**Hand-over note: brass valve foundry, casting hall**

The customer casts brass valve bodies by hand ladle. He can't find casters for the heat, and weights vary from pour to pour. He wants a twin robotic gravity die-casting cell: two halves side by side, each with its own six-axis robot and melting furnace. Two more foundries have asked for the same, so plan on five twin cells a year.

**The work**
- First casting: a 0.85 kg body with a 72 mm ball and 40 mm pipe ends, 150 mm over all. It is cast round a sand core with 30 mm prints. An operator lays out the cores by hand.
- 60 castings an hour from each half, in three shifts.
- His dies need coating and cooling in graphite wash after every pour.
- No one touches a hot casting inside the cell.
- One half must go on casting while the other is stopped for a die change.
- The robots are to be our own make. He will put other tools on them later: 60 kg at the flange, ISO 9409-1-100-6-M8.

**The hall**
- Bay 12.5 m wide and 9.5 m deep, with 3.8 m clear height while the cell works.
- The crane lifts 3.2 t.
- Supply: 400 V three-phase, 245 kW for the whole cell; air at 6 bar; cooling water at 15 °C.
- Ingots come on a trolley 1.2 m wide. A dry pit beside each furnace can take spilt melt.
- Expect splashes, graphite and radiant heat. People walk past the front, and must be kept from everything that moves.

**Cost and our shop**
This is a premium product: a stopped line costs him more than a better part. We are special-machine builders, at home in plate and welded frames. Our boring head ends at 100 mm, and five cells a year pay for no hard tooling.

# The design

**What the brief asks in numbers**

Sixty castings an hour leave 60 s for each. The body weighs 0.85 kg; sprue and pouring slug bring the charge to about 1.2 kg, so each furnace must deliver 72 kg/h. The hard load cases are 60 kg at full reach, the dies' closing and opening force, and the open melt under the robot's wrist.

**1. Three jobs at once, on a turning table**

Setting the core and pouring, unloading, and coating each need their own machine beside the die. With one fixed die, robot, core setter, extractor and bath would crowd round one spot and wait for each other. I put three die heads on a table that indexes by 120°, so the three jobs run in parallel.

- The table turns on a geared slewing ring. A braked 2.2 kW gearmotor drives it through 55 × 110/20 = 302:1.
- At 28°/s, with 0.5 s each to start and stop, an index takes 4.8 s. With 2.7 t (estimated) at 0.7 m radius, reaching that speed in 0.5 s takes about 1.3 kN·m; the drive gives 3.7.

**2. Getting the ladle from melt to die**

The robot has a 900 mm lower arm and a 960 mm forearm, offset by 175 mm. From shoulder to wrist it reaches 1,876 mm.

- **Pedestal, 620 mm.** At the pouring point the wrist is 1,853 mm from the shoulder. With the robot on the floor it would be 2,132 mm, out of reach.
- **Ladle lift, 460 mm.** While the ladle dips, the flange axis stays 353 mm above the furnace top. A fixed ladle of that length would need 1,898 mm at the die, also out of reach. An air cylinder lifts the column with 754 N (40 mm bore, 6 bar).
- **Bottom pour.** A tilting cup carries dross from the surface into the die. My ladle fills and empties through a stoppered 14 mm spout. A level probe stops the dip 117 mm deep, which gives 0.156 l, or 1.2 kg.
- **Dipping off centre.** The spout enters 240 mm from the furnace's centre, toward the robot. The wrist's bend axis then stands 497 mm out, beyond the mouth's 390 mm radius, behind a bright stainless shield.

The stainless column is ground to 49.1 mm near its hot end for 50 mm bushes: 1,000 K makes it grow by 0.9 mm. Sleeve, spout and stopper tip are cast iron wear parts.

**3. Dies that shut, open and dip**

Two slides run on 80 mm hardened bars, each with its own 63/28 cylinder. Closing pulls on the rod side: 2,501 mm² × 8 MPa = 20 kN. The brass pushes the halves apart with less than 0.1 kN. Opening has 25 kN.

- The dies stand 320 mm in front of the bars. At 20 kN this lever puts 3.2 kN·m, or 64 MPa, on each bar. The cylinders also pull up to 167 mm above the dies' middle, which brings the bars to about 70 MPa, and to about 87 if a stuck die is opened with 25 kN. In plan the bars then slope by about 0.13° and 0.16°, so each die half rocks on a ball seat and still shuts flat.
- The 60 mm swing spindle carries 20 kN × 90 mm, or 85 MPa where it leaves the arm, and 106 MPa when 25 kN open a stuck die.
- Slide A closes first and bottoms on the centre, set by a shim; slide B then closes on it. Two slides closing together would leave the parting line to chance.
- For coating, the head tilts by 90°, and only then do the carriers swing the die faces down into the wash. The faces end 140 mm under it. At the ends of its stroke the tilt cylinder pulls with 10 kN × 141 mm = 1.4 kN·m, against about 0.6 from the head's weight (estimated).

**4. Taking the casting without dropping it**

A casting may stay in either half. I make it choose: the sprue shrinks on to a headed pin in one half, and the other half's ejector strips it as the die opens. The extractor grips the slug's flat sides while the casting is still seated, draws it off with the ejector, and lets it go over an inclined wire belt.

The core setter holds the core by a head outside the die until both halves have closed on its prints.

**5. The robot's joints**

| Axis | Motor, ratio | Rated torque |
|---|---|---|
| 1 | 4.5 kW, 140:1 | 1,500 N·m |
| 2 | 6.6 kW, 162:1 | 3,680 N·m |
| 3 | 4.5 kW, 156:1 | 1,600 N·m |
| 4, 5 | 1 kW, 70:1 and 71:1 | 200 N·m |
| 6 | 1 kW, 41:1 | 105 N·m |

Axis 2 is the hard one: 60 kg at 2.01 m make 1.18 kN·m, and the outstretched arm adds about 1.7 (estimated). All reducers are cycloidal, with main bearings that carry the links.

Base, turret, lower arm and elbow are ductile iron. Forearm and wrist are aluminium A356, because their weight hangs furthest out. The sixth motor swings between the wrist's cheeks, so the fifth sits 320 mm further back and drives by a toothed belt.

**6. Furnace and oil**

Each furnace has 100 kW. The open mouth loses 55 to 70 kW (estimated), and the rest still melts about 150 kg/h. A lid would save power, but it would have to move for every pour. A run-out spout leads to the dry pit if the crucible breaks.

Each half has its own 45 l/min pump at 80 bar. Opening two slides and tilting a head takes 1.8 l, or 2.4 s of the pump's full flow.

**7. Two halves that stop separately**

Each half has its own cabinet, safety PLC, pump and valve stack. Oil tank and chiller are shared. Sliding doors serve the furnace, and light barriers guard the entries.

The open die heads sweep past about 0.4 m behind the front fence, within an arm's reach. By ISO 13857 a fence of 1.4 m would have to stand 1.1 m off them, so mine is 2.0 m high: that needs no distance from parts up to 1.4 m high, and the table's highest stand at 1.36. The extractor moves higher up, but stays 0.65 m behind the fence, where 0.6 is asked. Its upright bars are flat tubes, which an arm can't spread; the gaps between them are under 20 mm, for which 0.12 m is enough. The 50 mm left open at the floor ask for 0.85 m, and the nearest moving part is 0.9 m away.

**Making it, five cells a year**

- **Frames, carousels, guards:** laser-cut plate and sawn tube, welded. Ring tracks are milled after welding, because welding moves them.
- **Robot castings:** sand cast, ten sets a year, with draft and machining stock. Weldments would need many joints round the curved cable rooms.
- **Seats over 100 mm in the castings:** milled with 0.13 mm of room. Where a seat lines up a motor's gear with its reducer, in turret and elbow, it is ground to H7.
- **Covers:** folded sheet on the carousel; on the robot flat sheet or sand cast, and the elbow's rear cover is printed in nylon.
- **Dies:** grey iron, sawn and milled.
- **Bought:** motors, reducers, slewing rings, cylinders, valves, linear slides, furnace linings, crucibles and safety devices.

**Cables and hoses**

- The robot's harness rises through the hollow first reducer, follows the lower arm in a conduit, and passes through the hollow fourth.
- Oil and signals reach the heads through a rotary union with a slip ring. The hoses to each head's tilting bed lie in a loop that pays out as it tilts.
- A sand-filled tray covers floor hoses under the ladle's path.

**Assembly and service**

1. Build the carousel's base, gearmotor, ring, rotor and union on a bench; lift them in as one and anchor the base.
2. Build each head on a bench, hang it on its tilt spindle, and pin its cylinder.
3. Place bath, outfeed, extractor and setter.
4. Build the robot from the base outward, then fit the ladle.
5. Weld the furnace casing; lower in slab and lining, pack the blanket, then set crucible and top.
6. Set and wire the cabinets, erect the guards, aim the barriers, and test every stop.

The table's gearmotor comes out through a doorway in the drum. The ladle's spout unscrews from below; the stopper tip, which has a lock nut, follows once the sleeve is off.

**Check against the brief**

| Target | Verdict |
|---|---|
| 60 castings/h per half | Not met yet: about 42 s a cycle estimated, if the casting sets in time, which is to be tested; but the half stops for each core, see below, and 18 s can't be counted on for that and for emptying bins and charging ingots, which also stop the half. Life in three shifts isn't shown: for reducers, slewing ring, bars and spindles it has to be worked out, at up to 175,000 closings a year on each head |
| 0.85 kg body, even weight | To be tested: the 1.2 kg charge only just covers the body and about 0.35 kg of sprue and slug; its spread from pour to pour must be measured, and the dip set to suit |
| Coating after every pour | To be tested: the faces end 140 mm under the wash, but they look down, and the ball's hollow can hold an air bubble. The head therefore tilts before the carriers swing, so that the air leaves by the core prints as the dies go under; the test must show that the whole hollow is coated |
| No hot handling | Not met yet: extractor and belt move the casting untouched, but at the right belt's end, about 0.1 m from the fence, one 150 mm long may jam and have to be freed by hand; this needs the tunnels and bins below. Until then a bin is fetched with the half stopped |
| Halves independent | Met for a die change; a fault in the shared tank or chiller can stop both |
| 60 kg, ISO flange | Met at rest if the load's centre lies within about 330 mm of axes 4 and 5 and 178 mm of axis 6; fast moves to be tested |
| 12.5 × 9.5 m, 3.8 m high | Height met: 3.3 m. Floor still to be laid out: about 10.9 × 8.3 m as drawn, without the bins that must stand outside the fence |
| 3.2 t crane | Met by estimate: carousel 2.7 t; to be weighed |
| 245 kW | Not shown yet: furnaces take 200, pumps 15 and the robots' motors up to 37, or 252 before tables and chiller; it relies on the robots not all pulling rated power together. The peak over a cycle has to be worked out, and the heaters throttled if it is too high |
| Air at 6 bar, water at 15 °C | Air met: at 6 bar the weakest lift pulls 633 N, against less than 200 N of load (estimated). Water to be tested: the bath's plate cooler should take 13 kW, against 10 from the dies (estimated) |
| 1.2 m trolley | Met: 1.4 m with both doors open |
| Splashes, graphite, radiant heat | Not shown yet: covers and heat shield are drawn, and fire sleeves specified for the tool's lines, but the wrist's temperature over the open melt has to be worked out, the heads' rubber hoses tested against splashes, and the dies' ball seats and springs, which dip into the wash, against caking graphite |
| People kept out | Not met yet: the front fence keeps arms off the heads, but they can be reached over the light barriers, and both belts' ends through the side mesh and over it, see below |
| Cost | Not costed |

Weak spots that I accept, must watch or must put right before release:

- Pouring leaves only 23 mm of the robot's reach, so robot and table must be anchored accurately.
- Only the front fence keeps an arm off the die heads: the safety assessment must confirm its height and gaps.
- At the entries, the heads sweep past about 0.8 m behind the light barriers, which end 1.3 m above the floor. An arm can reach over them unseen, where even a fence of 1.4 m would have to stand 1.1 m off. Barriers and posts must be taller, and their distance must suit the table's measured stopping time.
- Each half has one core rest, about 0.9 m behind the light barrier, so the operator stops the half each time he lays a core. This needs a loading place that he can reach from outside; how the cores get from there to the setter, and how the opening is screened, has to be worked out.
- Both belts end inside the side fences, so emptying a bin also stops the half. The right one ends only about 0.1 m short of its fence, where a casting may jam, and the left one about 0.5 m. A hand can reach both drums: the mesh's gaps of almost 50 mm ask for 0.85 m, and its height of 1.4 m for 1.1 m. Both must run out through a tunnel in the fence, to bins screened from passers-by; the belts' lengths and the tunnels' size have to be worked out.
- With the ladle fitted, its hose loop holds axes 4 and 6 to half a turn each way.
- The robots' controllers are still to be designed, and need a place in the bay outside the guards.

The model that follows doesn't have the cores' loading place, the belts' tunnels and bins, the taller light barriers or the robots' controllers yet, and can't be released without them.

design.py (build123d, millimetres) builds the pieces and their assembly, and ends with product, the parts list, where each made piece names the folder of its shop programs. Its other words: bodies: what moves as one, the first standing still; joins: how the copies of a body hold; joints: a tree, each at 0 in the pose drawn; stops: copies that meet at the end of a range; loops: pins that close a linkage; couples: gears, screws, belts and cables; cables: drawn only; order: each copy with the way it comes from, and how far; show: about six seconds of the product at work; stands: false if it is held, hung or bolted down; mounted: what a wall, door or bench holds; yearly: how many are made in a year; spec: the ratings, loads, sizes and flows of such a product; drives: what moves each axis; tools: tool points with their payload. Part 1 of 7:

FILE: design.py
"""Twin robotic gravity die-casting cell for brass: two six-axis robots with bottom-pour ladles, two three-head carousels and their plant."""

import contextlib
import functools
import math
from bisect import bisect
from collections import defaultdict, namedtuple
from itertools import accumulate

from build123d import *


def circle(pcd, count, start=0.0):
    """Points evenly spaced on a pitch circle."""
    return [polar(pcd / 2, start + 360 * k / count) for k in range(count)]


def polar(radius, angle):
    return (radius * math.cos(math.radians(angle)), radius * math.sin(math.radians(angle)))


def grid(dx, dy, x=0.0, y=0.0):
    """The corners of a rectangle about x, y."""
    return [(x + i * dx / 2, y + j * dy / 2) for i, j in ((-1, -1), (1, -1), (1, 1), (-1, 1))]


# ---- Materials and finishes
STEEL, S355, SHEET, C45, ALLOY = "mild steel S235", "structural steel S355", "steel DC01", "steel C45", "alloy steel 42CrMo4"
IRON, CAST_ALU, ALU, ALU_SHEET, STAINLESS = "ductile iron", "aluminium A356", "aluminium 6061-T6", "aluminium 5052-H32", "stainless steel 304"
ROBOT_ORANGE, ORANGE, DARK, PALE, BLUE, BLACK = "#e0521f paint", "#e2440f paint", "#41494b paint", "#c4c4bc paint", "#2a5296 paint", "#1b1c1d paint"

# ---- Metric screws: pitch, clearance hole, head diameter, key
# Screws, studs and plugs in what moves or holds oil are set with thread locker, and those of the reducers are class 12.9;
# the robot's flanges and covers are bedded in liquid gasket
METRIC = {3: (0.5, 3.4, 5.5, 2.5), 4: (0.7, 4.5, 7, 3), 5: (0.8, 5.5, 8.5, 4), 6: (1, 6.6, 10, 5), 8: (1.25, 9, 13, 6),
          10: (1.5, 11, 16, 8), 12: (1.75, 13.5, 18, 10), 16: (2, 17.5, 24, 14), 20: (2.5, 22, 30, 17)}
CLINCH = {5: (6.4, 8.7, 2)}  # self-clinching nuts: shank, body and height
WASHER_D, WASHER_T, SCREW_SEAT_D, SCREW_SEAT_SUNK = 16, 1.6, 18, 2  # an ISO 7089 washer for M8, and its spot face in a casting
LEAD_IN = 0.8  # chamfer at seats and spigots
PILOT_PLAY, SEAT_ROOM, BUSH_GRIP = 0.04, 0.13, 0.08  # off each spigot, on a seat too large for the boring head, and on a pressed bush
GROUND_ROOM, GRIND_STOCK = 0.02, 0.1  # on a ground seat, the middle of H7; and what the mill leaves on each of its sides
BUSH_PLAY = BUSH_GRIP + 0.1  # of a bush as bought; pressing it in closes it by its grip
PIN_HOLE = {6: 5.97, 12: 11.97, 25: 24.94}  # for a pressed pin
STOCK, DRAFT = 4, 2  # machining stock and draft angle of the castings

# ---- Floor plan, from the middle of the front fence; the right half, the left one has -x
TABLE_AT, ROBOT_AT, FURNACE_AT = (2500, 1670), (2700, 4850), (4080, 3400)

# ---- Robot: links, ranges and pose
PEDESTAL_H, SHOULDER_X, SHOULDER_Z, LOWER_ARM, ELBOW_RISE, FOREARM, HAND = 620, 175, 495, 900, 175, 960, 135
RANGES = ((-180, 180), (-90, 150), (-180, 75), (-400, 400), (-125, 120), (-400, 400))
POSE = {"right": (0, -26, 26, 20, 0, -20), "left": (0, -24, 24, 0, 0, 0)}
ARM_PLANE = 165  # from the robot's middle plane to the lower arm's hub faces
RECESS = 4  # depth of the pilot in which a link takes its reducer's output

# Servo motors, their insides
Servo = namedtuple("Servo", "side length flange pcd screw pilot shaft reach key kg kw rpm stall peak")
SERVOS = {"Large": Servo(180, 230, 18, 200, 12, 114.3, 35, 70, 10, 23, 6.6, 4500, 28.4, 72),
          "Medium": Servo(130, 220, 12, 145, 8, 110, 24, 50, 8, 13, 4.5, 4500, 14.3, 36),
          "Small": Servo(80, 150, 8, 90, 6, 70, 14, 34, 5, 3.4, 1, 3000, 3.6, 10.8)}
TOP_RPM = 6000  # at 175 degrees a second, axes 1 to 3 ask 4080, 4730 and 4550 rpm
LARGE, MEDIUM, SMALL = SERVOS.values()

# Cycloidal reducers with their main bearings and lip seals; z = 0 is the flange's seat, the output looks along +z
Reducer = namedtuple("Reducer", "flange thick pcd count screw spigot sunk output height out_pcd out_count out_screw hollow ratio torque tilting kg")
REDUCERS = {"Base": Reducer(345, 25, 317, 12, 12, 285, 32, 260, 64, 230, 20, 12, 60, 140, 1960, 8820, 42),
            "Shoulder": Reducer(325, 25, 300, 12, 12, 275, 45, 245, 64, 170, 10, 12, 0, 162, 3724, 7050, 44),
            "Elbow": Reducer(245, 20, 224, 10, 10, 200, 30, 180, 57, 120, 8, 12, 0, 156, 1600, 4000, 23),
            "Roll": Reducer(200, 18, 182, 12, 8, 160, 10, 135, 56, 96, 12, 8, 40.2, 35, 420, 2000, 10),
            "Bend": Reducer(136, 12, 124, 8, 5, 110, 6, 92, 34, 72, 6, 6, 0, 71, 245, 780, 3.2),
            "Turn": Reducer(124, 12, 111, 8, 5, 96, 18, 80, 43, 44, 6, 6, 0, 41, 167, 600, 3.1)}
R1, R2, R3, R4, R5, R6 = REDUCERS.values()

# Base
BASE_H, FOOT_T, FOOT_LUG, BASE_TAIL, TAIL_W, TAIL_H, TAIL_DRAFT = 190, 32, 46, 420, 270, 172, 3
FOOT_BOLTS = grid(420, 420)
PLATE_SCREWS, PLATE_T, SILL_H = grid(226, 110), 5, 18  # the connector plate, and the sill on which its lower edge seals
BOARD_W, BOARD_H, BOARD_T, STANDOFF_H = 90, 50, 1.6, 10
BOARD_HOLES = grid(80, 40)
CELL_AT, CELL_HOLES = (21, 6), 17  # holder of the CR123A cell
BOARDS_AT = {"Brake board": (-48, 22), "Measuring board": (48, 22)}
BRAKE_BUTTONS = [(-30 + 12 * k, 8) for k in range(6)]
BOARD_PLUGS = [(-74, 2, False), (-40, 2, True), (8, 22, False), (35, 42, True), (60, 42, True)]  # behind the plate; True leads into the harness
SOCKETS, SOCKET_Y, SOCKET_ROWS = {"Power socket": (48, 103), "Signal socket": (-58, 83)}, -38, 32  # place and screw spacing, sizes 16 B and 10 B
# Turret: rows of height, rear, front, right, left, fullness
TURRET_Z = BASE_H + R1.height - RECESS
TOWER_TOP, TOWER_FLOOR, MOTOR1_X = 450, 280, -100
TOWER = [(258, -196, 180, -100, 100, 3.5), (315, -210, 232, -100, 100, 4), (385, -214, 290, -100, 100, 4), (462, -210, 300, -98, 98, 4)]
TOWER_ROOM = [(TOWER_FLOOR + 2, -188, 185, -86, 86, 4), (330, -196, 225, -86, 86, 4), (390, -198, 240, -85, 85, 4), (440, -192, 240, -83, 83, 4)]
LEAD_HOLES = [(-44, 62), (-44, -62)]
TOWER_SCREWS = [(-45, 89), (-45, -89), (-190, 30), (-190, -30)]
DRUM_D, SHOULDER_SEAT, MOTOR2_SEAT = 360, ARM_PLANE + RECESS - R2.height, 20
# Lower arm: rows of length, front, rear, inner, outer, fullness, parting
ARM_WALL, ARM_PARTING, HUB_FLOOR, ARM_FACES = 9, 52, 24, (112, 104)
ARM = [(-162, -162, 162, 6, 108, 5, ARM_PARTING), (15, -162, 162, 6, 108, 5, ARM_PARTING), (220, -118, 128, 9, 114, 4, ARM_PARTING),
       (480, -88, 98, 12, 112, 3.5, ARM_PARTING), (730, -98, 104, 9, 104, 4, ARM_PARTING), (890, -124, 124, 6, 100, 5, ARM_PARTING),
       (1024, -124, 124, 6, 100, 5, ARM_PARTING)]
HUB_OPENINGS, CORE_HOLE_X, CORE_HOLE_D = (204, 154), 480, 75
CONDUIT_CLIPS, CLIP_SEATS = [(200, -25), (470, -25), (730, -25)], (112, 110, 102)
# Elbow housing: rows of length, lower, upper, left, right, fullness
ELBOW_REAR, ELBOW_FRONT, ELBOW_SEAT, MOTOR3_SEAT = -150, 185, ARM_PLANE + RECESS - R3.height, -104
ELBOW = [(-162, 25, 285, -92, 92, 3.5), (-80, -30, 294, -100, 100, 3.5), (20, -35, 298, -102, 102, 3.2), (115, 20, 298, -112, 112, 2.5),
         (197, 53, 297, -124, 124, 2)]
ELBOW_ROOM = [(-134, 18, 276, -84, 84, 3.5), (-80, -18, 284, -90, 90, 3.5), (20, -24, 288, -90, 90, 3.2), (115, 32, 288, -102, 102, 2.5),
              (165, 56, 286, -108, 108, 2.2)]
REAR_MIDDLE, MOTOR3_LEAD = 152, (0, 180)
REAR_SCREWS = grid(150, 136)
REAR_COVER = [(-10, -135, 135, -94, 94, 3.5), (35, -126, 128, -89, 89, 3.3), (110, -108, 116, -78, 78, 3)]
VALVE_BOX_SCREWS, VALVE_BOX_SEAT = [(-120, 0), (160, 0)], 312
# Holes by which the castings are screwed to the mill's table
TURRET_TOOLING = [polar(171, side * a) for side in (1, -1) for a in (54, 78, 102, 126)], [(-100, -310), (-90, -410)]
OIL_PLUGS = [(0, 132), (0, -132)]  # fill and drain of the second reducer
ARM_TOOLING, ELBOW_TOOLING = [(320, 10), (630, 10)], [(-100, 220), (40, 240), (-110, 120), (70, 150)]
TURRET_SKIN, ARM_SKINS, ELBOW_SKINS = 97, [(11, 113), (11, 107)], (94, 91, 97, 105)  # where those holes come out, and are plugged
CONDUIT_INLET, CONDUIT_SEAL_D = (125, 215), 50
# Roll gearing
ROLL_MODULE, ROLL_TEETH, GEAR_W, GEAR_CASE_L, GEAR_CASE_WALL = 1.5, (24, 48), 16, 50, 14
ROLL_CENTRES = ROLL_MODULE * sum(ROLL_TEETH) / 2
GEAR_CASE_SCREWS, CABLE_TUBE_D = circle(222, 8, 22.5), 22
TUBE_SEAL_D, TUBE_SEAL_W, TUBE_GRIP, TUBE_STEP = 28, 4, 0.05, 1.5  # the cable tube is pressed in up to a step
# Forearm and wrist
TUBE_START, WRIST_L = ELBOW_FRONT + GEAR_CASE_L + R4.height - 2 * RECESS, 440
TUBE_L = FOREARM - WRIST_L - TUBE_START
WRIST_SCREWS, WRIST_PILOT = circle(176, 8, 22.5), 140
TUBE_FLOOR, TUBE_FLANGE, FOREARM_SCREW_L = 22, 15, 30  # floor and flange as cast
CHEEK_R, CHEEK_OUT, CHEEK_IN, FORK_DEPTH, BELT_CENTRES, BEND_SEAT, MOTOR5_SEAT = 86, 108, 75, 232, 320, 90, 96
WRIST_NECK = [(-452, -104, 104, -100, 100, 2), (-410, -104, 104, -99, 99, 2.1), (-340, -102, 102, -93, 93, 2.8), (-250, -92, 92, -82, 82, 3.5)]
WRIST_COVER_SCREWS = [(78, 0), (-60, 78), (-260, 78), (-BELT_CENTRES - 78, 0), (-260, -78), (-60, -78)]
MOTOR_PLATE_SCREWS = circle(122, 4)
PULLEY_TEETH, PULLEY_D = 32, 49.8  # HTD 5M
TILT_FACE, TILT_FRONT, TILT_REAR, MOTOR6_SEAT = 72, 72, -60, 34
STUB_D, STUB_SCREWS, CAP_SCREWS = 60, circle(42, 4, 45), circle(122, 4, 45)
FLANGE_SCREWS, FLANGE_DOWEL, FLANGE_PILOT = circle(100, 6, 30), (50, 0), 63  # ISO 9409-1-100-6-M8

# ---- Ladle tool, from the flange: x forward, z up
TOOL_T, SHELVES, LIFT_X, COLUMN_X, COLUMN_D, LIFT_STROKE, STOPPER_STROKE = 15, (-110, 170), 48, 122, 50, 460, 25
COLUMN_TOP, COLUMN_FOOT, SLEEVE_FOOT, GUIDE_T, DIP = 960, -160, -300, 3, 117
COLUMN_COOL, COLUMN_HOT = 49.7, 49.1  # ground sizes, which run free 350 K and 1000 K hotter than their bushes
PROBE_OUT, SHIELD_T, SHIELD_W, SHIELD_FOOT = 58, 1.5, 260, -220
SPOUT_M, SPOUT_L, ORIFICE_D, TIP_D, TIP_L, TIP_SOCKET, ROD_THREAD = 36, 16, 14, 20, 190, 18, 35  # the ladle fills in 2.3 s
DIP_OFF_CENTRE = 240  # toward the robot, so that the wrist stays over the furnace's refractory top and not over its mouth
LIFT_SCREWS, LIFT_BOSS, STOPPER_SCREWS = grid(38, 38), 35, grid(32.5, 32.5)  # ISO 15552 bore 40, ISO 21287 bore 32

# ---- Carousel. A head's frame has x along its side and y outward; a corner's has y along its radius
STATIONS = (0, 120, 240)
DRUM_TOP, SEAT_T, RING_H, ROTOR_T, ROTOR_TOP, FRAME_T = 560, 25, 62, 20, 1285, 10
RING_Z = DRUM_TOP + SEAT_T
RING_D, RING_INNER_D, PINION_Z = 816, 740, SEAT_T + 6
ROTOR_FLOOR, DECK_Z = RING_Z + RING_H + ROTOR_T, ROTOR_TOP + FRAME_T
TABLE_MODULE, TABLE_TEETH, GEARMOTOR_PILOT = 6, (20, 110), 140
PINION_X = TABLE_MODULE * (TABLE_TEETH[1] - TABLE_TEETH[0]) / 2
RING_SCREWS, GEARMOTOR_SCREWS = (circle(790, 16, 11.25), circle(705, 12, 15)), circle(195, 4, 45)
UNION_SCREWS, ROTOR_RING_TOOLING = (circle(130, 4, 45), circle(204, 3, 60)), circle(610, 8)
WALL_Y, CHEEK_X, CHEEK_T, CORNER_Y, DECK_SIDE, DECK_CORNER = 510, 650, 25, 845, 545, 720
DECK_SCREWS = [(x, 488) for x in (-420, 420)]
CORNER_SCREWS, SWITCH_AT = [(-120, 760), (0, 750), (-50, 822), (5, 805)], (-125, 680)
MANIFOLD_Z, MANIFOLD_L, MANIFOLD_SCREWS, HOOD_STAYS = 950, 350, grid(120, 320), [(0, -160), (0, 160)]
VALVE_HEIGHTS = range(-125, 126, 50)  # tilt, slide A, slide B, swing, ejector A and ejector B
VALVE_SCREWS, PORT_RISE, PORT_SIDES = [(-21.5, -15.5), (19, -16.25), (19, 16.25), (-21.5, 15.5)], 10.4, {-1: -8.8, 1: 8.7}  # ISO 4401-03, from midway between P and T
THROTTLE_H = 40
GALLERY, HOSE_HOLES = (15, 12), (MANIFOLD_Z + 220, MANIFOLD_Z - 220)
# Die head, from its tilt axis
PIVOT_Y, PIVOT_Z, BAR_D, BAR_RISE, BED_BACK, BED_T = 680, 950, 80, 250, -77, 15
BAR_BUSH_D, BAR_BOSS, SLIDE_BUSH_L, TRUNNION_PLAY = 100, 70, 160, 0.05  # the boss is the metal round a bar's axis
SHIM_T = 3  # peeled or doubled to take up what the two weldments are off
BED_HALF = CHEEK_X - 5.2 - SHIM_T - CHEEK_T
GUIDE_BAR_HALF = CHEEK_X - 5
CHEEK_COVER = (160, 260)
CHEEK_TOOLING = [(y, PIVOT_Z + z) for y in (450, 600) for z in (-110, 110)]  # hold a cheek down while it is bored
SLIDE_X, SLIDE_W, CLOSE_STROKE, ARM_UNDER, ARM_TOP, SLIDE_TOP, CARRIER_Y = 490, 100, 200, 90, 160, 346, 320
CLOSER_HEIGHTS, CLOSER_SCREWS, HOSE_Z = {1: 85, -1: 167}, grid(260, 50), 126
CLOSER_SPARE, COUPLER_L = 4, 70  # the stroke that slide B has left when the die is shut; a shim takes it from slide A
RAM_X, RAM_LEVER, RAM_CLOSED, RAM_PIN = 200, 141, 510, 25
WALL_T, WALL_WAY, WALL_WAY_Z = 8, (100, 180, 20), PIVOT_Z + 170  # the rotor's wall, and its ways for the tilt cylinder and the hoses
HOSE_LOOP = [(-490, 280, 725, -5), (-360, 215, 730, 20), (-262, 215, 830, 70), (-218, 262, 960, 65), (-RAM_X, 335, 1058, 35), (-RAM_X, 415, 1090, 10)]  # points and slopes
# Each valve's hoses, DN8 to the slides and DN5 to the rest: outside diameter, lane beside the manifold, and place in the grommets
HOSE_DS, HOSE_LANES = (10, 14, 14, 10, 10, 10), [(104, 32), (112, 48), (110, 63), (93, 21), (104, 10), (93, 10)]
HOSE_PLACES = [polar(21.3, -67.5), polar(10.2, -45), polar(10.2, 45), polar(21.3, -22.5), polar(21.3, 22.5), polar(21.3, 67.5)]
RAM_FOOT = PIVOT_Y - RAM_LEVER - RAM_CLOSED
SWING_SCREWS, HOOD_SCREWS, COVER_SCREWS = grid(70, 80), [(-80, 0), (80, 0)], [(0, -30), (0, 30)]
CARRIER_NOSE, CARRIER_TAIL, DIE_T, DIE_SCREWS, EJECTOR_SCREWS, EJECT_STROKE = 197, 55, 70, grid(160, 110), [(-30, 18), (30, 18)], 30
DIE_GAP, DIE_SEAT_D, DIE_SEAT_SUNK, DIE_SPRING_H = 3, 44, 6, 12  # each half rocks on a ball seat, so that the die stays shut while the guides spring
SPINDLE_D, SPINDLE_L, SPINDLE_PINS = 60, 132, (-25, -102)  # down from the slide's arm
CAVITY_R, DIE_PIN = 36, (62, -45)  # a valve body of 0.85 kg round its sand core
SPRUE_D, BASIN_W, BASIN_DEPTH, BASIN_FLOOR, BASIN_DRAFT = 22, 50, 20, 50, 3  # the extractor grips the flat sides of the slug in the pouring basin
KEEPER_AT, KEEPER_D, KEEPER_SEAT, KEEPER_HEAD_D, KEEPER_HEAD_H = (0, 42), 6, 15, 12, 5
KEEPER_HOLE = 5.99  # a light grip, which grey iron bears
CORE_PRINT_D, CORE_HEAD_D, CORE_HEAD_OUT = 30, 50, 130  # the core lies in a print at each end, and is gripped by a head outside the die

# ---- Slide units of extractor and core setter
MODULE_L, MODULE_STROKE, PICK_OFFSET, PICK_STROKE, BEAM_H = 1160, 600, 130, LIFT_STROKE, 60
CARRIAGE_X, BEAM_WALL, PICKER_VALVES_H = MODULE_L - 80, 8, 70
MODULE_SCREWS, CARRIAGE_SCREWS = [(x, y) for x in (120, 800) for y in (-38, 38)], grid(120, 70)
EXTRACTOR_AT, EXTRACTOR_H = (-790, 1180), 1440  # along and across the unloading station
SETTER_AT, SETTER_H, SETTER_SCREWS, TURNTABLE_SCREWS = (1290, 2830), 1500, grid(180, 226), grid(110, 70)
CORE_PICK_AT, CORE_SET_AT = (1040, 2025), (TABLE_AT[0], TABLE_AT[1] + PIVOT_Y + CARRIER_Y + CORE_HEAD_OUT)  # where the setter takes the core's head, and lets it go
CORE_REST_L, CORE_REST_H, JAW_OPENING, JAW_W = 170, 50, 63, 30
LIFT_GUIDES, LIFT_GUIDE_D, LIFT_BUSH_D, LIFT_BUSH_SCREWS = [(-57, 0), (57, 0)], 30, 45, circle(60, 4, 45)
YOKE_T, PALM_T, PICKER_GUARD_OUT = 20, 12, 100
GRIPPER_SCREWS, GRIPPER_DOWELS = [(-15, -10), (15, -10)], [(0, -42), (0, 42)]

# ---- Furnace, tanks and outfeed
FURNACE_D, FURNACE_H, MOUTH_D = 1340, 1000, 780
SKID_H, SKID_L, SKIDS_AT, FURNACE_FLOOR_T, FURNACE_WALL = 80, 1000, (-350, 0, 350), 10, 5  # air passes between floor and concrete
SLAB_T, BLANKET_T, GASKET_T = 80, 50, 10  # under, round and on the lining
TOP_T, TOP_BRIM, RIM_H, RIM_T = 100, 40, 50, 10
SHELL_Z = SKID_H + FURNACE_FLOOR_T
LINING_Z, LINING_D = SHELL_Z + SLAB_T, FURNACE_D - 2 * (FURNACE_WALL + BLANKET_T)
LINING_H, CHAMBER_D, HEARTH_T, STAND_H = FURNACE_H - TOP_T - GASKET_T - LINING_Z, 900, 70, 100
FURNACE_EARTH = (0, -FURNACE_D / 2 - 7)
HEATER_BORE, HEATER_WINDOW, HEATER_INLET, HEATER_BOX_H, GLAND_X = 60, 130, 650, 200, -48
HEATER_STUDS, STUD_SEAT, STUD_L = circle(36, 3, 90), -90, 25  # from the shell's face
RUN_OUT_D, RUN_OUT_Z, RUN_OUT_ANGLE, RUN_OUT_SUNK = 88.9, LINING_Z + HEARTH_T + 35, 75, 75  # drains the chamber to the hall's dry pit if the crucible breaks
LUG_W, LUG_L = 20, 25
SPILL_TRAY, SPILL_TRAY_AT, SPILL_TRAY_Z = (1400, 880), (2660, 2780), 100
MELT_Z = LINING_Z + STAND_H + 440  # the level of 900 kg of brass
BATH_L, BATH_W, BATH_H, BATH_OUT, TANK_T = 2340, 600, 550, 875, 3
WASH_Z, COOLER_L, COOLER_H, COOLER_OFF, COOLER_STUBS = 480, 1700, 400, 40, (-800, 800)  # the wash's level, and the cooler along the bath's outer wall
FLOAT_VALVE_AT, WATER_PORT_D, WATER_PORT_PITCH = (0, 25), 20.96, 1.814  # G1/2
TANK_L, TANK_W, TANK_H, TANK_LEG, OIL_LID_T = 980, 800, 400, 350, 10
OIL_LID_Z = TANK_LEG + TANK_H + OIL_LID_T
TANKS_AT = {"right": (3780, 5900, 330), "left": (-3950, 6030, 0)}  # and where the bridge lies
FURNACE_COLUMN_AT, DRAIN_PUMP_AT = (4230, 2520), (2790, 180)
OUTFEED_START, RAIL_START, OUTFEED_SIDE, GAUGE = {"right": 830, "left": 1120}, 1100, 320, 700
RAIL_L, RAIL_H, WHEEL_D, STOP_T = 1650, 30, 80, 20
OUTFEED_TRAVEL = {"right": 130, "left": OUTFEED_START["left"] - OUTFEED_START["right"]}  # each is stopped short of its fence
OUTFEED_Z, OUTFEED_SLOPE, OUTFEED_L, OUTFEED_W, OUTFEED_DRUM = 230, 28, 1500, 480, 160
DRUM_PLAY = 1  # between each shoulder and its side plate; the bearings' grub screws hold the drum there
OUTFEED_LEGS, AXLE_Z, AXLE_T = (400, 1070), 130, 20  # from the lower drum, along the floor
OUTFEED_T, BEARING_SCREWS, OUTFEED_MOTOR_SCREWS = 10, [(0, -45.25), (0, 45.25)], [(-110, -40), (-110, 40)]
JACK_L, TAKE_UP_T, TAKE_UP_L, TAKE_UP_SCREWS, TAKE_UP_TRAVEL = 70, 12, 140, [(80, -45), (80, 45)], 20  # each way

# ---- Guards: panels leg to leg, from the middle fence round the back to the furnace doors, each at its heading in plan; a window panel has a wide one beside it
GUARD_H, GUARD_GAP, LEG, MESH_H, SOLE_T = 1900, 150, 40, 1400, 10
FRONT_H, FRONT_GAP, FRONT_RAIL = 2000, 50, 867  # the front fence, close behind which the die heads sweep; its rail carries the hose saddle
PANEL_WIDTHS = {"Guard panel": 1130, "Wide guard panel": 1430, "Narrow guard panel": 590, "Window panel": 1070}
GUARD_START, GUARD_JOINT = (805, 2205), 4  # the joint is left between two legs, and between the shut doors
GUARD_RUN = [["Wide guard panel"], ["Guard panel"], ["Narrow guard panel"], ["Wide guard panel"], ["Wide guard panel", "Window panel"], *[["Guard panel"]] * 3]
GUARD_HEADINGS = {"right": (83, 90, 71, 65, -2, -60, -91, -91), "left": (83, 90, 61, 53, 1, -56, -93.5, -93.5)}
GUARD_TIE_END = tuple(start + along for start, along in zip(GUARD_START, polar(LEG / 2, GUARD_HEADINGS["right"][0])))
DOOR_SHUT = (PANEL_WIDTHS["Guard panel"] + PANEL_WIDTHS["Window panel"]) / 2 + LEG  # from the middle of its panel: the door's stile then lies behind the panel's leg
DOORWAY, CASTOR_INSET, LAP_T = 2 * (PANEL_WIDTHS["Window panel"] + LEG) + GUARD_JOINT, 45, 4
STOP_BOX, STOP_PLATE_T, DOOR_STOP_AT, CONSOLE_STOP_UP = 72, 6, (330, 1150), 200  # emergency stops
WINDOW_W, WINDOW_H, WINDOW_Z, PANE_T = 540, 460, 1520, 4
DOOR_TRAVEL, DOORS_OPEN = 700, {"right": (620, 0), "left": (0, 0)}
FENCE_START, FENCE_POST, FENCE_PANELS = 1240, 45, {"right": (660, 1320, 1020), "left": (660, 885, 885, 885)}
SIDE_PANEL, SIDE_HEADINGS, SIDE_FILLER = 1160, {"right": 60, "left": 57.5}, 95  # from the front fence to the guards; the left one ends in a narrow return
ENTRY_AT, CENTRE_AT, ENTRY_POST = (1170, -110), (150, 1520), 140
ENTRY_FOOT, ENTRY_INSET = 210, 17
BARRIER_H, BARRIER_Z, BARRIER_OUT = 1100, 750, 35  # it swivels on an axis so far off its post
BARRIER_TURN = math.degrees(math.atan2(ENTRY_AT[0] - CENTRE_AT[0], CENTRE_AT[1] - ENTRY_AT[1] - ENTRY_POST - 2 * BARRIER_OUT))  # sender and receiver look at each other
POST_INLET, DUCT_Z = 1050, 150

# ---- Cabinets
CABINET_W, CABINET_D, CABINET_H, CABINET_Y, PLINTH_H = 920, 570, 1815, 3930, 100
COVER_W, COVER_H, COVER_OUT, RETURN_W = 890, CABINET_H - 60, 22, 41  # the rear door, and the shell's edges on which it seals
HINGE_AT, HINGE_HEIGHTS, LOCKS_AT = (COVER_W / 2 + 7, 6), (-700, 0, 700), [(-400, -480), (-400, 480)]
VENT, VENT_SCREWS, VENTS_AT = 222, [(-120, 0), (120, 0)], {"Cabinet fan": (285, -650), "Cabinet vent": (-285, 650)}  # 820 W at 10 K
MOUNTING_T, MOUNTING_RAILS, MOUNTING_SCREWS = 5, (-790, 120, 790), [(-380, 0), (380, 0)]
MAIN_SWITCH, HANDLE_SCREWS, PLATE_EARTH, COVER_EARTH = (120, 60), [(-27, 0), (27, 0)], (300, 60), (390, -200)
ENTRY_Y, ENTRY_SCREWS = 145, grid(440, 90)  # behind the cabinet's middle
CONSOLE_W, CONSOLE_D, CONSOLE_H, CONSOLE_Z, CONSOLES_AT = 600, 500, 600, 1145, {"right": (900, 6060), "left": (1020, 6100)}
CONSOLE_SCREWS, PANEL_UP = grid(CONSOLE_W - 4 - LUG_W, CONSOLE_D - 100), 420
POWER_UNIT_AT = (50, 7400)


# ======== Sculpted bodies ========

def section(x, y0, y1, z0, z1, n, mid, slope, side):
    """The outline across X at x: y0 to y1 wide at height mid, z0 to z1 high. n: 2 an ellipse, 3 full, 6 nearly square; (above, below) if they differ. Both halves lean in from mid by slope, the draft."""
    y, half, edges = (y0 + y1) / 2, (y1 - y0) / 2, []
    for high, power in zip((z1 - mid, z0 - mid), n if isinstance(n, tuple) else (n, n)):
        if abs(high) < 1e-6:
            edges.append(Edge.make_line((x, y1, mid), (x, y0, mid)))
            continue
        lean = min(slope * abs(high), 0.6 * half)
        turns = [k * math.pi / 400 for k in range(401)]
        rise = [abs(math.sin(t)) ** (2 / power) if 0 < k < 400 else 0 for k, t in enumerate(turns)]
        fine = [Vector(x, y + (half - lean * r) * math.copysign(abs(math.cos(t)) ** (2 / power), math.cos(t)), mid + high * r) for t, r in zip(turns, rise)]
        run = [0, *accumulate((b - a).length for a, b in zip(fine, fine[1:]))]
        spots = [(bisect(run, s := run[-1] * k / 12) - 1, s) for k in range(1, 12)]
        points = [fine[0], *(fine[i] + (fine[i + 1] - fine[i]) * ((s - run[i]) / (run[i + 1] - run[i])) for i, s in spots), fine[-1]]
        ways = [Vector(0, -lean, way * high).normalized() * (run[-1] / 12) for way in (1, -1)]
        edges.append(Edge.make_spline(points, ways, parameters=list(range(13)), scale=False))
    return Wire([edges[side < 0], Edge.make_line((x, y0, mid), (x, y1, mid))] if side else edges)


def rounded(s, depth, how):
    """Rows that close the end s over depth: a "dome", a barrel about "y" or "z" (which narrows at its tip, for draft), or "flat" with an edge of that radius."""
    x, y0, y1, z0, z1, n, mid = s
    y, out = (y0 + y1) / 2, []
    for f in (0.12, 0.2, 0.3, 0.4, 0.5, 0.6, 0.7, 0.8, 0.87, 0.93, 0.97, 0.99, 1):
        fy, fz = {"dome": (f, f), "y": (1, f), "z": (f, 1 - (1 - f) ** 4 * 1.3), "flat": (1, 1)}[how]
        edge = abs(depth) * (1 - f) * (how == "flat")
        out.append((x + depth * (1 - math.sqrt(1 - f * f)), y + (y0 - y) * fy + edge, y + (y1 - y) * fy - edge, mid + (z0 - mid) * fz + edge, mid + (z1 - mid) * fz - edge, n, mid))
    return out


def even(rows):
    """Rows at even steps, on curves that pass through the given ones and never overshoot them: a loft through uneven sections bulges."""
    flat = [(*r[:5], *(r[5] if isinstance(r[5], tuple) else (r[5], r[5])), r[6]) for r in rows]
    steps = [math.hypot(b[0] - a[0], max(abs(v - u) for u, v in zip(a[1:5], b[1:5]))) for a, b in zip(flat, flat[1:])]
    rates = [[(v - u) / h for u, v in zip(a, b)] for a, b, h in zip(flat, flat[1:], steps)]
    slopes = [rates[0], *([2 * p * q / (p + q) if p * q > 0 else 0 for p, q in zip(a, b)] for a, b in zip(rates, rates[1:])), rates[-1]]
    out, count = [], min(max(round(sum(steps) / 15), 20), 40)
    for i in range(count):
        s, k = i * sum(steps) / (count - 1), 0
        while k < len(steps) - 1 and s > steps[k]:
            s, k = s - steps[k], k + 1
        t, h = s / steps[k], steps[k]
        r = [(1 + 2 * t) * (1 - t) ** 2 * a + t * (1 - t) ** 2 * h * p + t * t * (3 - 2 * t) * b + t * t * (t - 1) * h * q for a, b, p, q in zip(flat[k], flat[k + 1], slopes[k], slopes[k + 1])]
        out.append((*r[:5], (r[5], r[6]), r[7]))
    return out


def laid(rows, wall, start, end, past):
    rows = [(*r[:5], r[5] if len(r) > 5 else 2.5, r[6] if len(r) > 6 else (r[3] + r[4]) / 2) for r in rows]
    if wall:
        slope = lambda k, i: (rows[min(k + 1, len(rows) - 1)][i] - rows[max(k - 1, 0)][i]) / (rows[min(k + 1, len(rows) - 1)][0] - rows[max(k - 1, 0)][0])
        rows = [(r[0], *(r[i] + wall * math.hypot(1, slope(k, i)) * (1 if i % 2 else -1) for i in range(1, 5)), *r[5:]) for k, r in enumerate(rows)]
    for way, how in ((1, start), (-1, end)):
        first, rest = (rows[0], rows[1:]) if way > 0 else (rows[-1], rows[-2::-1])
        first = (first[0] + way * (wall if how else -past * bool(wall)), *first[1:])
        rows = ((rounded(first, way * max(how[0] - wall, 1), how[1]) if how else [first]) + rest)[::way]
    return even(rows)


def body(rows, wall=0.0, start=None, end=None, side=0, past=1.0, draft=1.5, at=Plane.XY):
    """A smooth solid along X through rows (x, y0, y1, z0, z1, n, mid); n and mid may be left off; mid = z0 (a flat bottom) is for solid bodies with square or dome ends only.
    start, end: (depth, "dome", "y", "z" or "flat") closes that end inside the first or last x, round or with an edge radius, and the next row lies further in than depth; None cuts it square and leaves it open.
    With wall: the room inside, which runs past an open end. side: 1 or -1 gives only what lies above or below mid; a room then reaches 1 past it, so that a half shell is the one less the other. at: where X, Y and Z lie."""
    rows = [(*r[:6], r[6] - side * bool(wall)) for r in laid(rows, wall, start, end, past)]
    near = [(rows[max(k - 1, 0)], rows[min(k + 1, len(rows) - 1)]) for k in range(len(rows))]
    steep = [min(math.hypot(1, max(abs(b[1] - a[1]), abs(b[2] - a[2])) / (b[0] - a[0])), 4) for a, b in near]
    return Solid.make_loft([at * section(*r, math.tan(math.radians(draft)) * s, side) for r, s in zip(rows, steep)])


# ======== The parts list, and features that many pieces share ========

PIECES, FEATURES, MAKERS, DRAWING = {}, defaultdict(list), {}, []
X, Y, Z = Vector(1, 0, 0), Vector(0, 1, 0), Vector(0, 0, 1)
CUT = Mode.SUBTRACT


def listed(name, entry, function, *sizes):
    """Enters a piece in the parts list. While it is drawn, its holes and machined faces are noted under its name."""
    @functools.cache
    def make():
        DRAWING.append(name)
        shape = function(*sizes)
        DRAWING.pop()
        return shape
    make.piece, PIECES[name], MAKERS[name] = name, entry, make
    return make


def title(function):
    return function.__name__.removeprefix("make_").replace("_", " ").capitalize()


def made(material, finish, **more):
    return lambda f: listed(title(f), {"folder": f.__name__.removeprefix("make_"), "material": material, "finish": finish, **more}, f)


def sold_as(name, finish, kg, material="steel", **more):
    return {"bought": name, "material": material, "finish": finish, "grams": round(kg * 1000), **more}


def bought(*words, **more):
    return lambda f: listed(title(f), sold_as(*words, **more), f)


def note(kind, plane, **sizes):
    FEATURES[DRAWING[-1]].append({"kind": kind, "plane": plane, **sizes})


def thread(male, d, pitch, start, end):
    PIECES[DRAWING[-1]].setdefault("threads", []).append({"male": male, "d": d, "pitch": pitch, "from": list(start), "to": list(end)})


def on(x=0.0, y=0.0, z=0.0, up=Z, along=None):
    """The plane through a point that looks along up."""
    return Plane((x, y, z), x_dir=along or (Y if abs(Vector(up).X) > 0.9 else X), z_dir=up)


def shifted(plane, spot):
    return Plane(plane.from_local_coords((*spot, 0)), x_dir=plane.x_dir, z_dir=plane.z_dir)


def outline(points, radius=0.0, plane=Plane.XY):
    """A sketch through corner points; a third number is that corner's own radius."""
    corners = [tuple(p[:2]) for p in points]
    if sum(a[0] * b[1] - a[1] * b[0] for a, b in zip(corners, corners[1:] + corners[:1])) < 0:
        corners.reverse()
    with BuildSketch(plane) as sketch:
        Polygon(*corners, align=None)
        for p in points:
            if r := p[2] if len(p) > 2 else radius:
                fillet(sketch.vertices().sort_by_distance((p[0], p[1], 0))[0], r)
    return sketch.sketch


def oblong(w, h, radius=0.0, plane=Plane.XY):
    """A centred rectangle with round corners; with the largest radius, a slot or a circle."""
    with BuildSketch(plane) as sketch:
        if w == h == 2 * radius:
            Circle(radius)
        elif min(w, h) == 2 * radius:
            SlotOverall(max(w, h), min(w, h), rotation=0 if w > h else 90)
        elif radius:
            RectangleRounded(w, h, radius)
        else:
            Rectangle(w, h)
    return sketch.sketch


def block(x0, x1, y0, y1, z0, z1, radius=0.0, mode=Mode.ADD):
    extrude(oblong(x1 - x0, y1 - y0, radius, on((x0 + x1) / 2, (y0 + y1) / 2, z0)), z1 - z0, dir=Z, mode=mode)


def disc(d, z0, z1, plane=Plane.XY, spots=((0, 0),), mode=Mode.ADD):
    add([Solid.make_cylinder(d / 2, z1 - z0, shifted(plane, spot).offset(z0)) for spot in spots], mode=mode)


def spun(profile, plane=Plane.XY):
    """The solid of a profile of (radius, height) turned about the plane's normal."""
    return plane.location * Solid.revolve(outline(profile, plane=Plane.XZ).face(), 360, Axis.Z)


def turned(profile):
    """The lathe's part of a piece: its profile of (radius, z), turned about z."""
    note("turned", Plane.XY, profile=profile)
    revolve(outline(profile, plane=Plane.XZ), Axis.Z)


def tapered(w, h, radius, rise, plane=Plane.XY, angle=DRAFT):
    """An oblong that narrows by its draft as it rises from the plane."""
    less = abs(rise) * math.tan(math.radians(angle))
    ends = (oblong(w, h, radius, plane), oblong(w - 2 * less, h - 2 * less, radius - less, plane.offset(rise)))
    return Solid.make_loft([end.face().outer_wire() for end in ends], ruled=True)


def roof(plane, half, length=900):
    """What lies beyond the drafted stock of a face that runs along the pull, which is the plane's x."""
    ridge = STOCK / 2 + half * math.tan(math.radians(DRAFT))
    eaves = ridge - 2 * half * math.tan(math.radians(DRAFT))
    gable = outline([(-2 * half, eaves), (0, ridge), (2 * half, eaves), (2 * half, 60), (-2 * half, 60)], plane=Plane.XZ.offset(length / 2))
    return plane.location * Solid.extrude(gable.face(), Y * length)


def drill_point(d):
    return d / 2 / math.tan(math.radians(59))


def drilled(plane, spots, d, depth, blind=False, reamed=False):
    """Holes down from a face. A reamed one is H7 and has a lead-in."""
    note("hole", plane, spots=spots, d=d, depth=depth, blind=blind, reamed=reamed)
    mouth = [(d / 2 + LEAD_IN, 0), (d / 2, -LEAD_IN)] if reamed else [(d / 2, 0)]
    tool = spun([(0, 0), *mouth, (d / 2, -depth), (0, -depth - blind * drill_point(d))])
    add([shifted(plane, spot).location * tool for spot in spots], mode=CUT)


def cleared(plane, spots, m, depth):
    drilled(plane, spots, METRIC[m][1], depth)


def tapped(plane, spots, m, depth, blind=False, pitch=None, full=None):
    """Tapped holes down from a face; a blind one is drilled three pitches deeper. One that breaks out of a slanted wall has its whole thread over full."""
    pitch = pitch or METRIC[m][0]
    core = round(m - pitch + 0.01, 1)
    note("tap", plane, spots=spots, d=core, m=m, pitch=pitch, depth=depth, blind=blind)
    floor = [(core / 2, -depth), (core / 2, -depth - 3 * pitch), (0, -depth - 3 * pitch - drill_point(core))] if blind else [(0, -depth)]
    tool = spun([(0, 0), (m / 2, 0), (m / 2, -depth), *floor])
    add([shifted(plane, spot).location * tool for spot in spots], mode=CUT)
    for spot in spots:
        thread(False, m, pitch, plane.from_local_coords((*spot, 0)), plane.from_local_coords((*spot, -(full or depth))))


def faced(plane, w, h, stock=3 * STOCK):
    """Mills an open face flat: all that stands over the plane within w by h."""
    note("face", plane, w=w, h=h, stock=stock)
    extrude(oblong(w, h, 0, plane), stock, dir=plane.z_dir, mode=CUT)


def pocket(plane, w, h, radius, depth, void=0.0):
    """A milled pocket down from the plane; void is the width of the opening that is there before."""
    note("pocket", plane, w=w, h=h, radius=radius, depth=depth, void=void, lead=0)
    extrude(oblong(w, h, radius, plane), depth, dir=-plane.z_dir, mode=CUT)


def spotfaced(plane, w, radius, depth):
    """A shallow square seat round a bore, deep inside a casting."""
    note("spot", plane, w=w, h=w, radius=radius, depth=depth)
    extrude(oblong(w, w, radius, plane), depth, dir=-plane.z_dir, mode=CUT)


def screw_seats(plane, spots):
    """Spot faces that take the cast skin from under the screws' washers."""
    for half in (0, 1):
        note("seats", plane, spots=spots[half::2], others=spots[1 - half::2], d=SCREW_SEAT_D, depth=SCREW_SEAT_SUNK)
    disc(SCREW_SEAT_D, -SCREW_SEAT_SUNK, STOCK, plane, spots, CUT)


def bored(plane, d, depth, void=0.0, ground=False):
    """A round seat with its lead-in: bored H7 up to 100. A larger one is milled and has room for the mill's scatter, or is ground H7 where it centres a gear."""
    d += GROUND_ROOM if ground else SEAT_ROOM * (d > 100)
    left = GRIND_STOCK * ground
    note("pocket", plane, w=d - 2 * left, h=d - 2 * left, radius=(d - 2 * left) / 2, depth=depth, void=void, lead=LEAD_IN + left)
    if ground:
        note("ground seat", plane, d=d, depth=depth)
    add(spun([(0, 0), (d / 2 + LEAD_IN, 0), (d / 2, -LEAD_IN), (d / 2, -depth), (0, -depth)], plane), mode=CUT)


def ring_seat(plane, d, width):
    """A flat track, milled after welding, whose outer wall centres a ring."""
    r = d / 2 + SEAT_ROOM
    note("pocket", plane, w=2 * r, h=2 * r, radius=r, depth=RECESS, width=width, lead=LEAD_IN)
    add(spun([(r - width, 0), (r + LEAD_IN, 0), (r, -LEAD_IN), (r, -RECESS), (r - width, -RECESS)], plane), mode=CUT)


def ground_to(profile):
    """Grinds the outside of round stock to a line of (radius, z)."""
    note("ground outside", Plane.XY, profile=profile)
    beyond = max(r for r, _ in profile) + 1
    add(spun([*profile, (beyond, profile[-1][1]), (beyond, profile[0][1])]), mode=CUT)


def sync_mark(x, y, z, out):
    """A drilled dimple. The two of an axis stand in line at its zero, where its turn counter is set"""
    drilled(on(x, y, z, out).offset(1), [(0, 0)], 4, 2, blind=True)


def plate(sketch, thickness):
    """A flat blank, from z = 0 up."""
    note("sheet", Plane.XY, thickness=thickness)
    extrude(sketch, thickness, dir=Z)


def folded(points, thickness, width, plane=Plane.XZ):
    """Sheet folded along a middle line of points in the plane, width wide about it; the inside radius is the thickness."""
    note("sheet", plane, thickness=thickness, folded=True)
    line = [Vector(*p) for p in points]
    ways = [(b - a).normalized() for a, b in zip(line, line[1:])]
    left, right = [], []
    for p, a, b in zip(line, ways[:1] + ways, ways + ways[-1:]):
        mitre, turn = Z.cross(a + b) * (thickness / 2 / (1 + a.dot(b))), a.cross(b).Z
        for side, edge in ((1, left), (-1, right)):
            q = p + mitre * side
            edge.append((q.X, q.Y, 0 if abs(turn) < 1e-9 else thickness if turn * side > 0 else 2 * thickness))
    extrude(outline(left + right[::-1], plane=plane.offset(-width / 2)), width, dir=plane.z_dir)


def tray(w, h, rim, thickness, open_side=False):
    """A sheet of w by h on z = 0 whose edges are folded up to rim; open_side leaves the one at -y flat."""
    t, short = thickness, 2 * thickness + 0.5
    for span, width, plane in ((w, h, Plane.XZ), (h, w, Plane.YZ)):
        points = [(-(span - t) / 2, rim), (-(span - t) / 2, t / 2), ((span - t) / 2, t / 2), ((span - t) / 2, rim)]
        folded(points[1:] if open_side and plane == Plane.YZ else points, t, width - 2 * short, plane)


def rolled(d, height, thickness, doorway=None):
    """A shell with its seam at +y. A doorway, by its angle and height, opens from the lower edge at -y."""
    note("rolled", Plane.XY, d=d, height=height, thickness=thickness, doorway=doorway)
    disc(d, 0, height)
    disc(d - 2 * thickness, 0, height, mode=CUT)
    if doorway:
        extrude(outline([(0, 0), *(polar(d, way * doorway[0] / 2 - 90) for way in (1, -1))]), doorway[1], dir=Z, mode=CUT)


def sawn(length, **section):
    """A length of stock along z: round (d), tube (d, wall), flat (w, h) or hollow section (w, h, wall)."""
    wall = section.get("wall", 0)
    w, h, radius = (section["d"], section["d"], section["d"] / 2) if "d" in section else (section["w"], section["h"], 2 * wall)
    kind = {"type": "tube" if wall else "round"} if "d" in section else {"type": "box", "r": radius} if wall else {"type": "rect"}
    note("sawn", Plane.XY, length=length, section={**kind, **section})
    extrude(oblong(w, h, radius), length, dir=Z)
    if wall:
        extrude(oblong(w - 2 * wall, h - 2 * wall, radius - wall), length, dir=Z, mode=CUT)


def key_top(shaft, key):
    """From the axis to the floor of the hub's keyway, DIN 6885."""
    return shaft / 2 + (2.3 if key <= 5 else 3.3 if key <= 12 else 3.8)


def keyed(shaft, key, z0, z1):
    """A parallel key in its shaft."""
    block(0, key_top(shaft, key) - 0.3, -key / 2 + 0.01, key / 2 - 0.01, z0, z1)


def keyway(shaft, key, z0, z1):
    note("keyway", Plane.XY, w=key, to=key_top(shaft, key), z0=z0, z1=z1)
    block(0, key_top(shaft, key), -key / 2, key / 2, z0, z1, mode=CUT)


def gear_outline(module, teeth, backlash, plane=Plane.XY, tip=1.0, root=1.25):
    """Involute teeth of 20 degrees, one of them on +x, with the root fillets that the hob's rounded tips leave."""
    pitch, angle, nose = module * teeth / 2, math.radians(20), 0.2 * module
    base, outer, sunk = pitch * math.cos(angle), pitch + tip * module, root * module - nose
    involute = lambda r: math.tan(a := math.acos(min(base / r, 1))) - a
    half = lambda r: math.degrees((math.pi * module / 2 - backlash) / (2 * pitch) + involute(pitch) - involute(r))
    land, foot = math.pi * module / 4 + backlash / 2 - sunk * math.tan(angle) - nose / math.cos(angle), []
    for slope in map(math.radians, (90, 60, 40, 27, 20)):
        run = sunk / math.tan(slope)
        x, y = run + nose * math.cos(slope), pitch - sunk - nose * math.sin(slope)
        foot.append((math.hypot(x, y), 180 / teeth - math.degrees(math.atan2(x, y) - (run - land) / pitch)))
    flank = foot[-1:] + [(r := foot[-1][0] + (outer - foot[-1][0]) * f, half(r)) for f in (0.15, 0.4, 0.7, 1)]
    edges = []
    for k in range(teeth):
        at = lambda p, side, tooth=k: Vector(polar(p[0], 360 * tooth / teeth + side * p[1]))
        edges += [Edge.make_spline([at(p, side) for p in curve]) for curve in (foot, flank) for side in (-1, 1)]
        edges += [Edge.make_three_point_arc(*(at(flank[-1], side) for side in (-1, 0, 1))), Edge.make_line(at(foot[0], 1), at(foot[0], -1, k + 1))]
    return plane.location * Face(Wire.combine(edges)[0])


def hobbed(module, teeth, z0, z1):
    backlash = 0.06 * module
    note("teeth", Plane.XY, module=module, teeth=teeth, z0=z0, z1=z1, backlash=backlash)
    extrude(gear_outline(module, teeth, backlash, on(z=z0 - 1), tip=1.1), z1 - z0 + 2, dir=Z, mode=Mode.INTERSECT)


def cast(blank):
    """The raw casting: its outer form less its cores."""
    outer, cores = blank
    add(outer)
    for core in cores:
        add(core, mode=CUT)


def screw(m, length):
    with BuildPart() as part:
        head = METRIC[m][2] / 2
        add(spun([(0, -length), (m / 2, -length), (m / 2, 0), (head, 0), (head, 0.9 * m), (head - 0.1 * m, m), (0, m)]))
        extrude(outline(circle(METRIC[m][3] / math.cos(math.pi / 6), 6), plane=on(z=m)), 0.55 * m, dir=-Z, mode=CUT)
    return part.part


# ======== Robot: bought drives ========

def motor_screws(s):
    return circle(s.pcd, 4, 45)


def case_screws(r):
    return circle(r.pcd, r.count, 180 / r.count)


def output_screws(r):
    """The base reducer has none where its motor stands."""
    return [p for p in circle(r.out_pcd, r.out_count, 180 / r.out_count) if r is not R1 or math.dist(p, (MOTOR1_X, 0)) > MEDIUM.side / 2]

def motor_case(s):
    """Flange on z = 0, with the stator, the rooms for brake and resolver, and the lead's socket at the rear."""
    with BuildPart() as part:
        block(-s.side / 2, s.side / 2, -s.side / 2, s.side / 2, -s.flange, 0, 0.15 * s.side)
        add(spun([(0, 0), ((s.pilot - PILOT_PLAY) / 2, 0), ((s.pilot - PILOT_PLAY) / 2, 2.5), (s.pilot / 2 - 0.5, 3), (0, 3)]))
        extrude(outline(circle(s.side, 8, 22.5), s.side / 10, on(z=-s.flange)), 0.8 * s.length - s.flange, dir=-Z)
        add(spun([(0, -s.length), (0.44 * s.side, -s.length, s.side / 12), (0.44 * s.side, -0.8 * s.length), (0, -0.8 * s.length)]))
        disc(0.25 * s.side, -s.length - 8, -s.length)
        add(spun([(0, 3), (s.shaft / 2 + 0.03, 3), (s.shaft / 2 + 0.03, -0.12 * s.length), (0.26 * s.side, -0.12 * s.length),
                  (0.26 * s.side, -0.56 * s.length), (s.shaft / 2 + 0.03, -0.56 * s.length), (s.shaft / 2 + 0.03, -0.62 * s.length),
                  (0.39 * s.side, -0.62 * s.length), (0.39 * s.side, 4 - s.length), (0, 4 - s.length)]), mode=CUT)
        cleared(on(), motor_screws(s), s.screw, s.flange)
    return part.part


def motor_rotor(s):
    with BuildPart() as part:
        add(spun([(0, 8 - s.length), (s.shaft / 2, 8 - s.length), (s.shaft / 2, s.reach - 1), (s.shaft / 2 - 1, s.reach), (0, s.reach)]))
        disc(0.52 * s.side - 1, 0.5 - 0.56 * s.length, -0.5 - 0.12 * s.length)  # magnets
        keyed(s.shaft, s.key, 0.4 * s.reach, s.reach - 2)
    return part.part


def motor_brake(s):
    """Spring brake: magnet, armature and friction disc."""
    with BuildPart() as part:
        disc(0.74 * s.side, -0.72 * s.length, -0.62 * s.length)
        disc(0.6 * s.side, -0.76 * s.length, -0.72 * s.length)
        disc(0.74 * s.side, -0.79 * s.length, -0.76 * s.length)
        disc(s.shaft + 0.4, -s.length, 0, mode=CUT)
    return part.part


def motor_resolver(s):
    with BuildPart() as part:
        disc(s.shaft + 28, 4 - s.length, 22 - s.length)
        disc(s.shaft + 0.6, -s.length, 0, mode=CUT)
    return part.part


def output_profile(r, play):
    a, b = r.output / 2 + play, r.output / 2 + 4 + play
    return [(0, -r.sunk), (a, -r.sunk), (a, 2 - play), (b, 2 - play), (b, r.thick + play), (a, r.thick + play),
            (a, r.height - 0.5), (a - 0.5, r.height), (0, r.height)]


def reducer_case(r):
    with BuildPart() as part:
        a, b = (r.spigot - PILOT_PLAY) / 2, r.flange / 2
        add(spun([(0, -r.sunk), (a - 1, -r.sunk), (a, 1 - r.sunk), (a, 0), (b, 0), (b, r.thick), (a, r.thick), (a, r.height - 8), (a - 1, r.height - 7), (0, r.height - 7)]))
        add(spun(output_profile(r, 0.03)), mode=CUT)
        cleared(on(z=r.thick), case_screws(r), r.screw, r.thick)
        if r is R3:  # a rear cover with the input's lip seal keeps its grease out of the hollow elbow
            disc(r.spigot - 4, -r.sunk - 8, -r.sunk)
            disc(r.output + 2, -r.sunk - 2, -r.sunk, mode=CUT)
            disc(INPUTS["Elbow"][1] + 0.06, -r.sunk - 8, -r.sunk, mode=CUT)
        if r is not R2:  # flush plugs to fill and drain it; the shoulder's are in the turret
            for way in (X, -X):
                extrude(outline(circle(4.6, 6), plane=on(way.X * b, 0, r.thick / 2, way)), 3, dir=-way, mode=CUT)
    return part.part


# Input gears: the motor's size, the gear's diameter, where it starts along the reducer, and its distance from the axis
INPUTS = {"Base": (MEDIUM, 40, R1.height, MOTOR1_X), "Shoulder": (LARGE, 52, 20 - SHOULDER_SEAT - MOTOR2_SEAT, 0),
          "Elbow": (MEDIUM, 40, 15 - ELBOW_SEAT + MOTOR3_SEAT, 0), "Roll": (None, 40, GEAR_CASE_WALL + 2 - GEAR_CASE_L, 0),
          "Bend": (None, 24, -34, 0), "Turn": (SMALL, 26, 10 - TILT_FRONT + MOTOR6_SEAT, 0)}


def reducer_output(name):
    r, (_, gear, _, offset) = REDUCERS[name], INPUTS[name]
    with BuildPart() as part:
        add(spun(output_profile(r, -PILOT_PLAY / 2)))
        if r.hollow:
            disc(r.hollow, -r.sunk, r.height, mode=CUT)
            disc(r.hollow + 8, 19.9, 30.1, mode=CUT)  # the centre gear's bearing
        if offset:
            disc(gear + 0.2, -0.5, r.height, spots=[(offset, 0)], mode=CUT)
        elif not r.hollow:
            disc(gear + 0.2, -r.sunk, r.height - 9.5, mode=CUT)
        if name in ("Base", "Bend"):  # bolted through
            cleared(on(z=r.height), output_screws(r), r.out_screw, r.height + r.sunk)
        else:
            tapped(on(z=r.height), output_screws(r), r.out_screw, 2 * r.out_screw + 2, blind=True)
    return part.part


def reducer_input(name):
    """The first gear of a reducer, in the reducer's heights; its teeth are left out."""
    r, (s, gear, start, offset) = REDUCERS[name], INPUTS[name]
    with BuildPart() as part:
        if name == "Roll":  # a sleeve for the wheel, with the wrist's cable through it
            disc(gear, start, r.height - 2)
            disc(gear + 8, start + GEAR_W, -r.sunk - 0.1)
            disc(gear + 8, 20, 30)
            keyed(gear, 8, start + 3, start + GEAR_W)
            disc(24, start, r.height, mode=CUT)
            disc(TUBE_SEAL_D, r.height - 2 - TUBE_SEAL_W, r.height, mode=CUT)
        elif name == "Bend":  # a shaft for the pulley
            disc(gear, -10, r.height - 10)
            disc(SMALL.shaft, start, -10)
            keyed(SMALL.shaft, SMALL.key, start + 2, -12)
        else:
            low, high, socket = (0, start, (start - s.reach + 20, start)) if offset else (start, r.height - 10, (start, start + s.reach - 6))
            disc(gear, low, high)
            disc(s.shaft, *socket, mode=CUT)
            keyway(s.shaft, s.key, *socket)
    return part.part


for size, s in SERVOS.items():
    unit = (f"AC servo motor {s.kw} kW at {s.rpm} rpm, {TOP_RPM} rpm at most, {s.stall} N m at standstill, {s.peak} N m peak, 400 V, flange {s.side}, "
            "with shaft seal, 24 V spring brake and resolver")
    for word, function, finish, share in (("case", motor_case, BLACK if s is SMALL else ROBOT_ORANGE, 0.625), ("rotor", motor_rotor, "steel", 0.23),
                                          ("brake", motor_brake, "blackened steel", 0.13), ("resolver", motor_resolver, "copper", 0.015)):
        listed(f"{size} motor {word}", sold_as(unit, finish, share * s.kg), function, s)
for name, r in REDUCERS.items():
    unit = (f"cycloidal reducer {r.ratio}:1, {r.torque} N m{', hollow' * bool(r.hollow)}, with angular-contact main bearings for {r.tilting} N m of tilting, "
            + ("and lip seal" if r is R2 else "greased, with lip seals at both ends and fill and drain plugs"))
    listed(f"{name} reducer case", sold_as(unit, ROBOT_ORANGE, 0.38 * r.kg), reducer_case, r)
    listed(f"{name} reducer output", sold_as(unit, "blackened steel", 0.58 * r.kg), reducer_output, name)
    listed(f"{name} reducer input", sold_as(unit, "steel", 0.04 * r.kg if name != "Base" else 0.5), reducer_input, name)


@bought("timing pulley HTD 5M, 32 teeth, 15 mm belt, bore 14, keyway, tapped for a set screw", "aluminium", 0.11, "aluminium")
def make_bend_pulley():
    with BuildPart() as part:
        disc(PULLEY_D, 5.5, 22.5)
        disc(3.1, 5.5, 22.5, spots=circle(PULLEY_D - 1.2, PULLEY_TEETH), mode=CUT)
        for z in (4, 22.5):
            disc(55, z, z + 1.5)
        disc(30, 0, 4)
        disc(SMALL.shaft, 0, 24, mode=CUT)
        keyway(SMALL.shaft, SMALL.key, 0, 24)
        tapped(on(-PULLEY_D / 2, 0, 14, -X), [(0, 0)], 5, PULLEY_D / 2 - 5)
    return part.part


@bought("timing belt HTD 5M, 15 wide, endless, 800 long, 160 teeth", "black rubber", 0.05, "rubber", flexible=True)
def make_bend_belt():
    with BuildPart() as part:  # its back only
        for d, mode in ((PULLEY_D + 3.4, Mode.ADD), (PULLEY_D + 0.04, CUT)):
            extrude(oblong(BELT_CENTRES + d, d, d / 2), 15, dir=Z, mode=mode)
    return part.part


SUPPORT_BEARING = "deep-groove ball bearing 61912-2RS, 60 x 85 x 13"


@bought(SUPPORT_BEARING, "steel", 0.11)
def make_support_bearing_outer():
    with BuildPart() as part:
        add(spun([(37.5, 0), (42.5, 0, 1), (42.5, 13, 1), (37.5, 13), (37.5, 9.03), (39.03, 9.03), (39.03, 3.97), (37.5, 3.97)]))
    return part.part


@bought(SUPPORT_BEARING, "steel", 0.09)
def make_support_bearing_inner():
    with BuildPart() as part:
        add(spun([(30, 0, 1), (35, 0), (35, 4), (39, 4), (39, 9), (35, 9), (35, 13), (30, 13, 1)]))
    return part.part


@bought("radial shaft seal 60 x 78 x 8", "black rubber", 0.03, "rubber FKM")
def make_support_seal():
    with BuildPart() as part:
        add(spun([(30, 0), (39, 0), (39, 8), (37, 8), (37, 2), (32, 2), (32, 6), (30, 6)]))
    return part.part


@bought("radial shaft seal 22 x 28 x 4", "black rubber", 0.002, "rubber FKM")
def make_tube_seal():
    """Shuts the gap between the cable tube and the sleeve that spins round it"""
    a, b = CABLE_TUBE_D / 2, TUBE_SEAL_D / 2
    with BuildPart() as part:
        add(spun([(a, 1), (a + 1, 1), (a + 1, 3), (b - 1, 3), (b - 1, 0), (b, 0), (b, TUBE_SEAL_W), (a, TUBE_SEAL_W)]))
    return part.part


@bought("push-in sealing sleeve for 42 mm conduit in a 50 mm hole", "black rubber", 0.03, "rubber FKM")
def make_conduit_seal():
    r = CONDUIT_SEAL_D / 2 + 0.8  # as moulded; the hole squeezes it
    with BuildPart() as part:
        add(spun([(21.2, -36), (r - 2, -36), (r, -32), (r, 0), (r - 2, 4), (21.2, 4)]))
    return part.part


@bought("sealing plug for a 6.6 mm hole", "#e0521f rubber", 0.001, "silicone")
def make_hole_plug():
    with BuildPart() as part:
        add(spun([(0, -8), (3, -8), (3.32, -7), (3.32, 0), (0, 0)]))
    return part.part
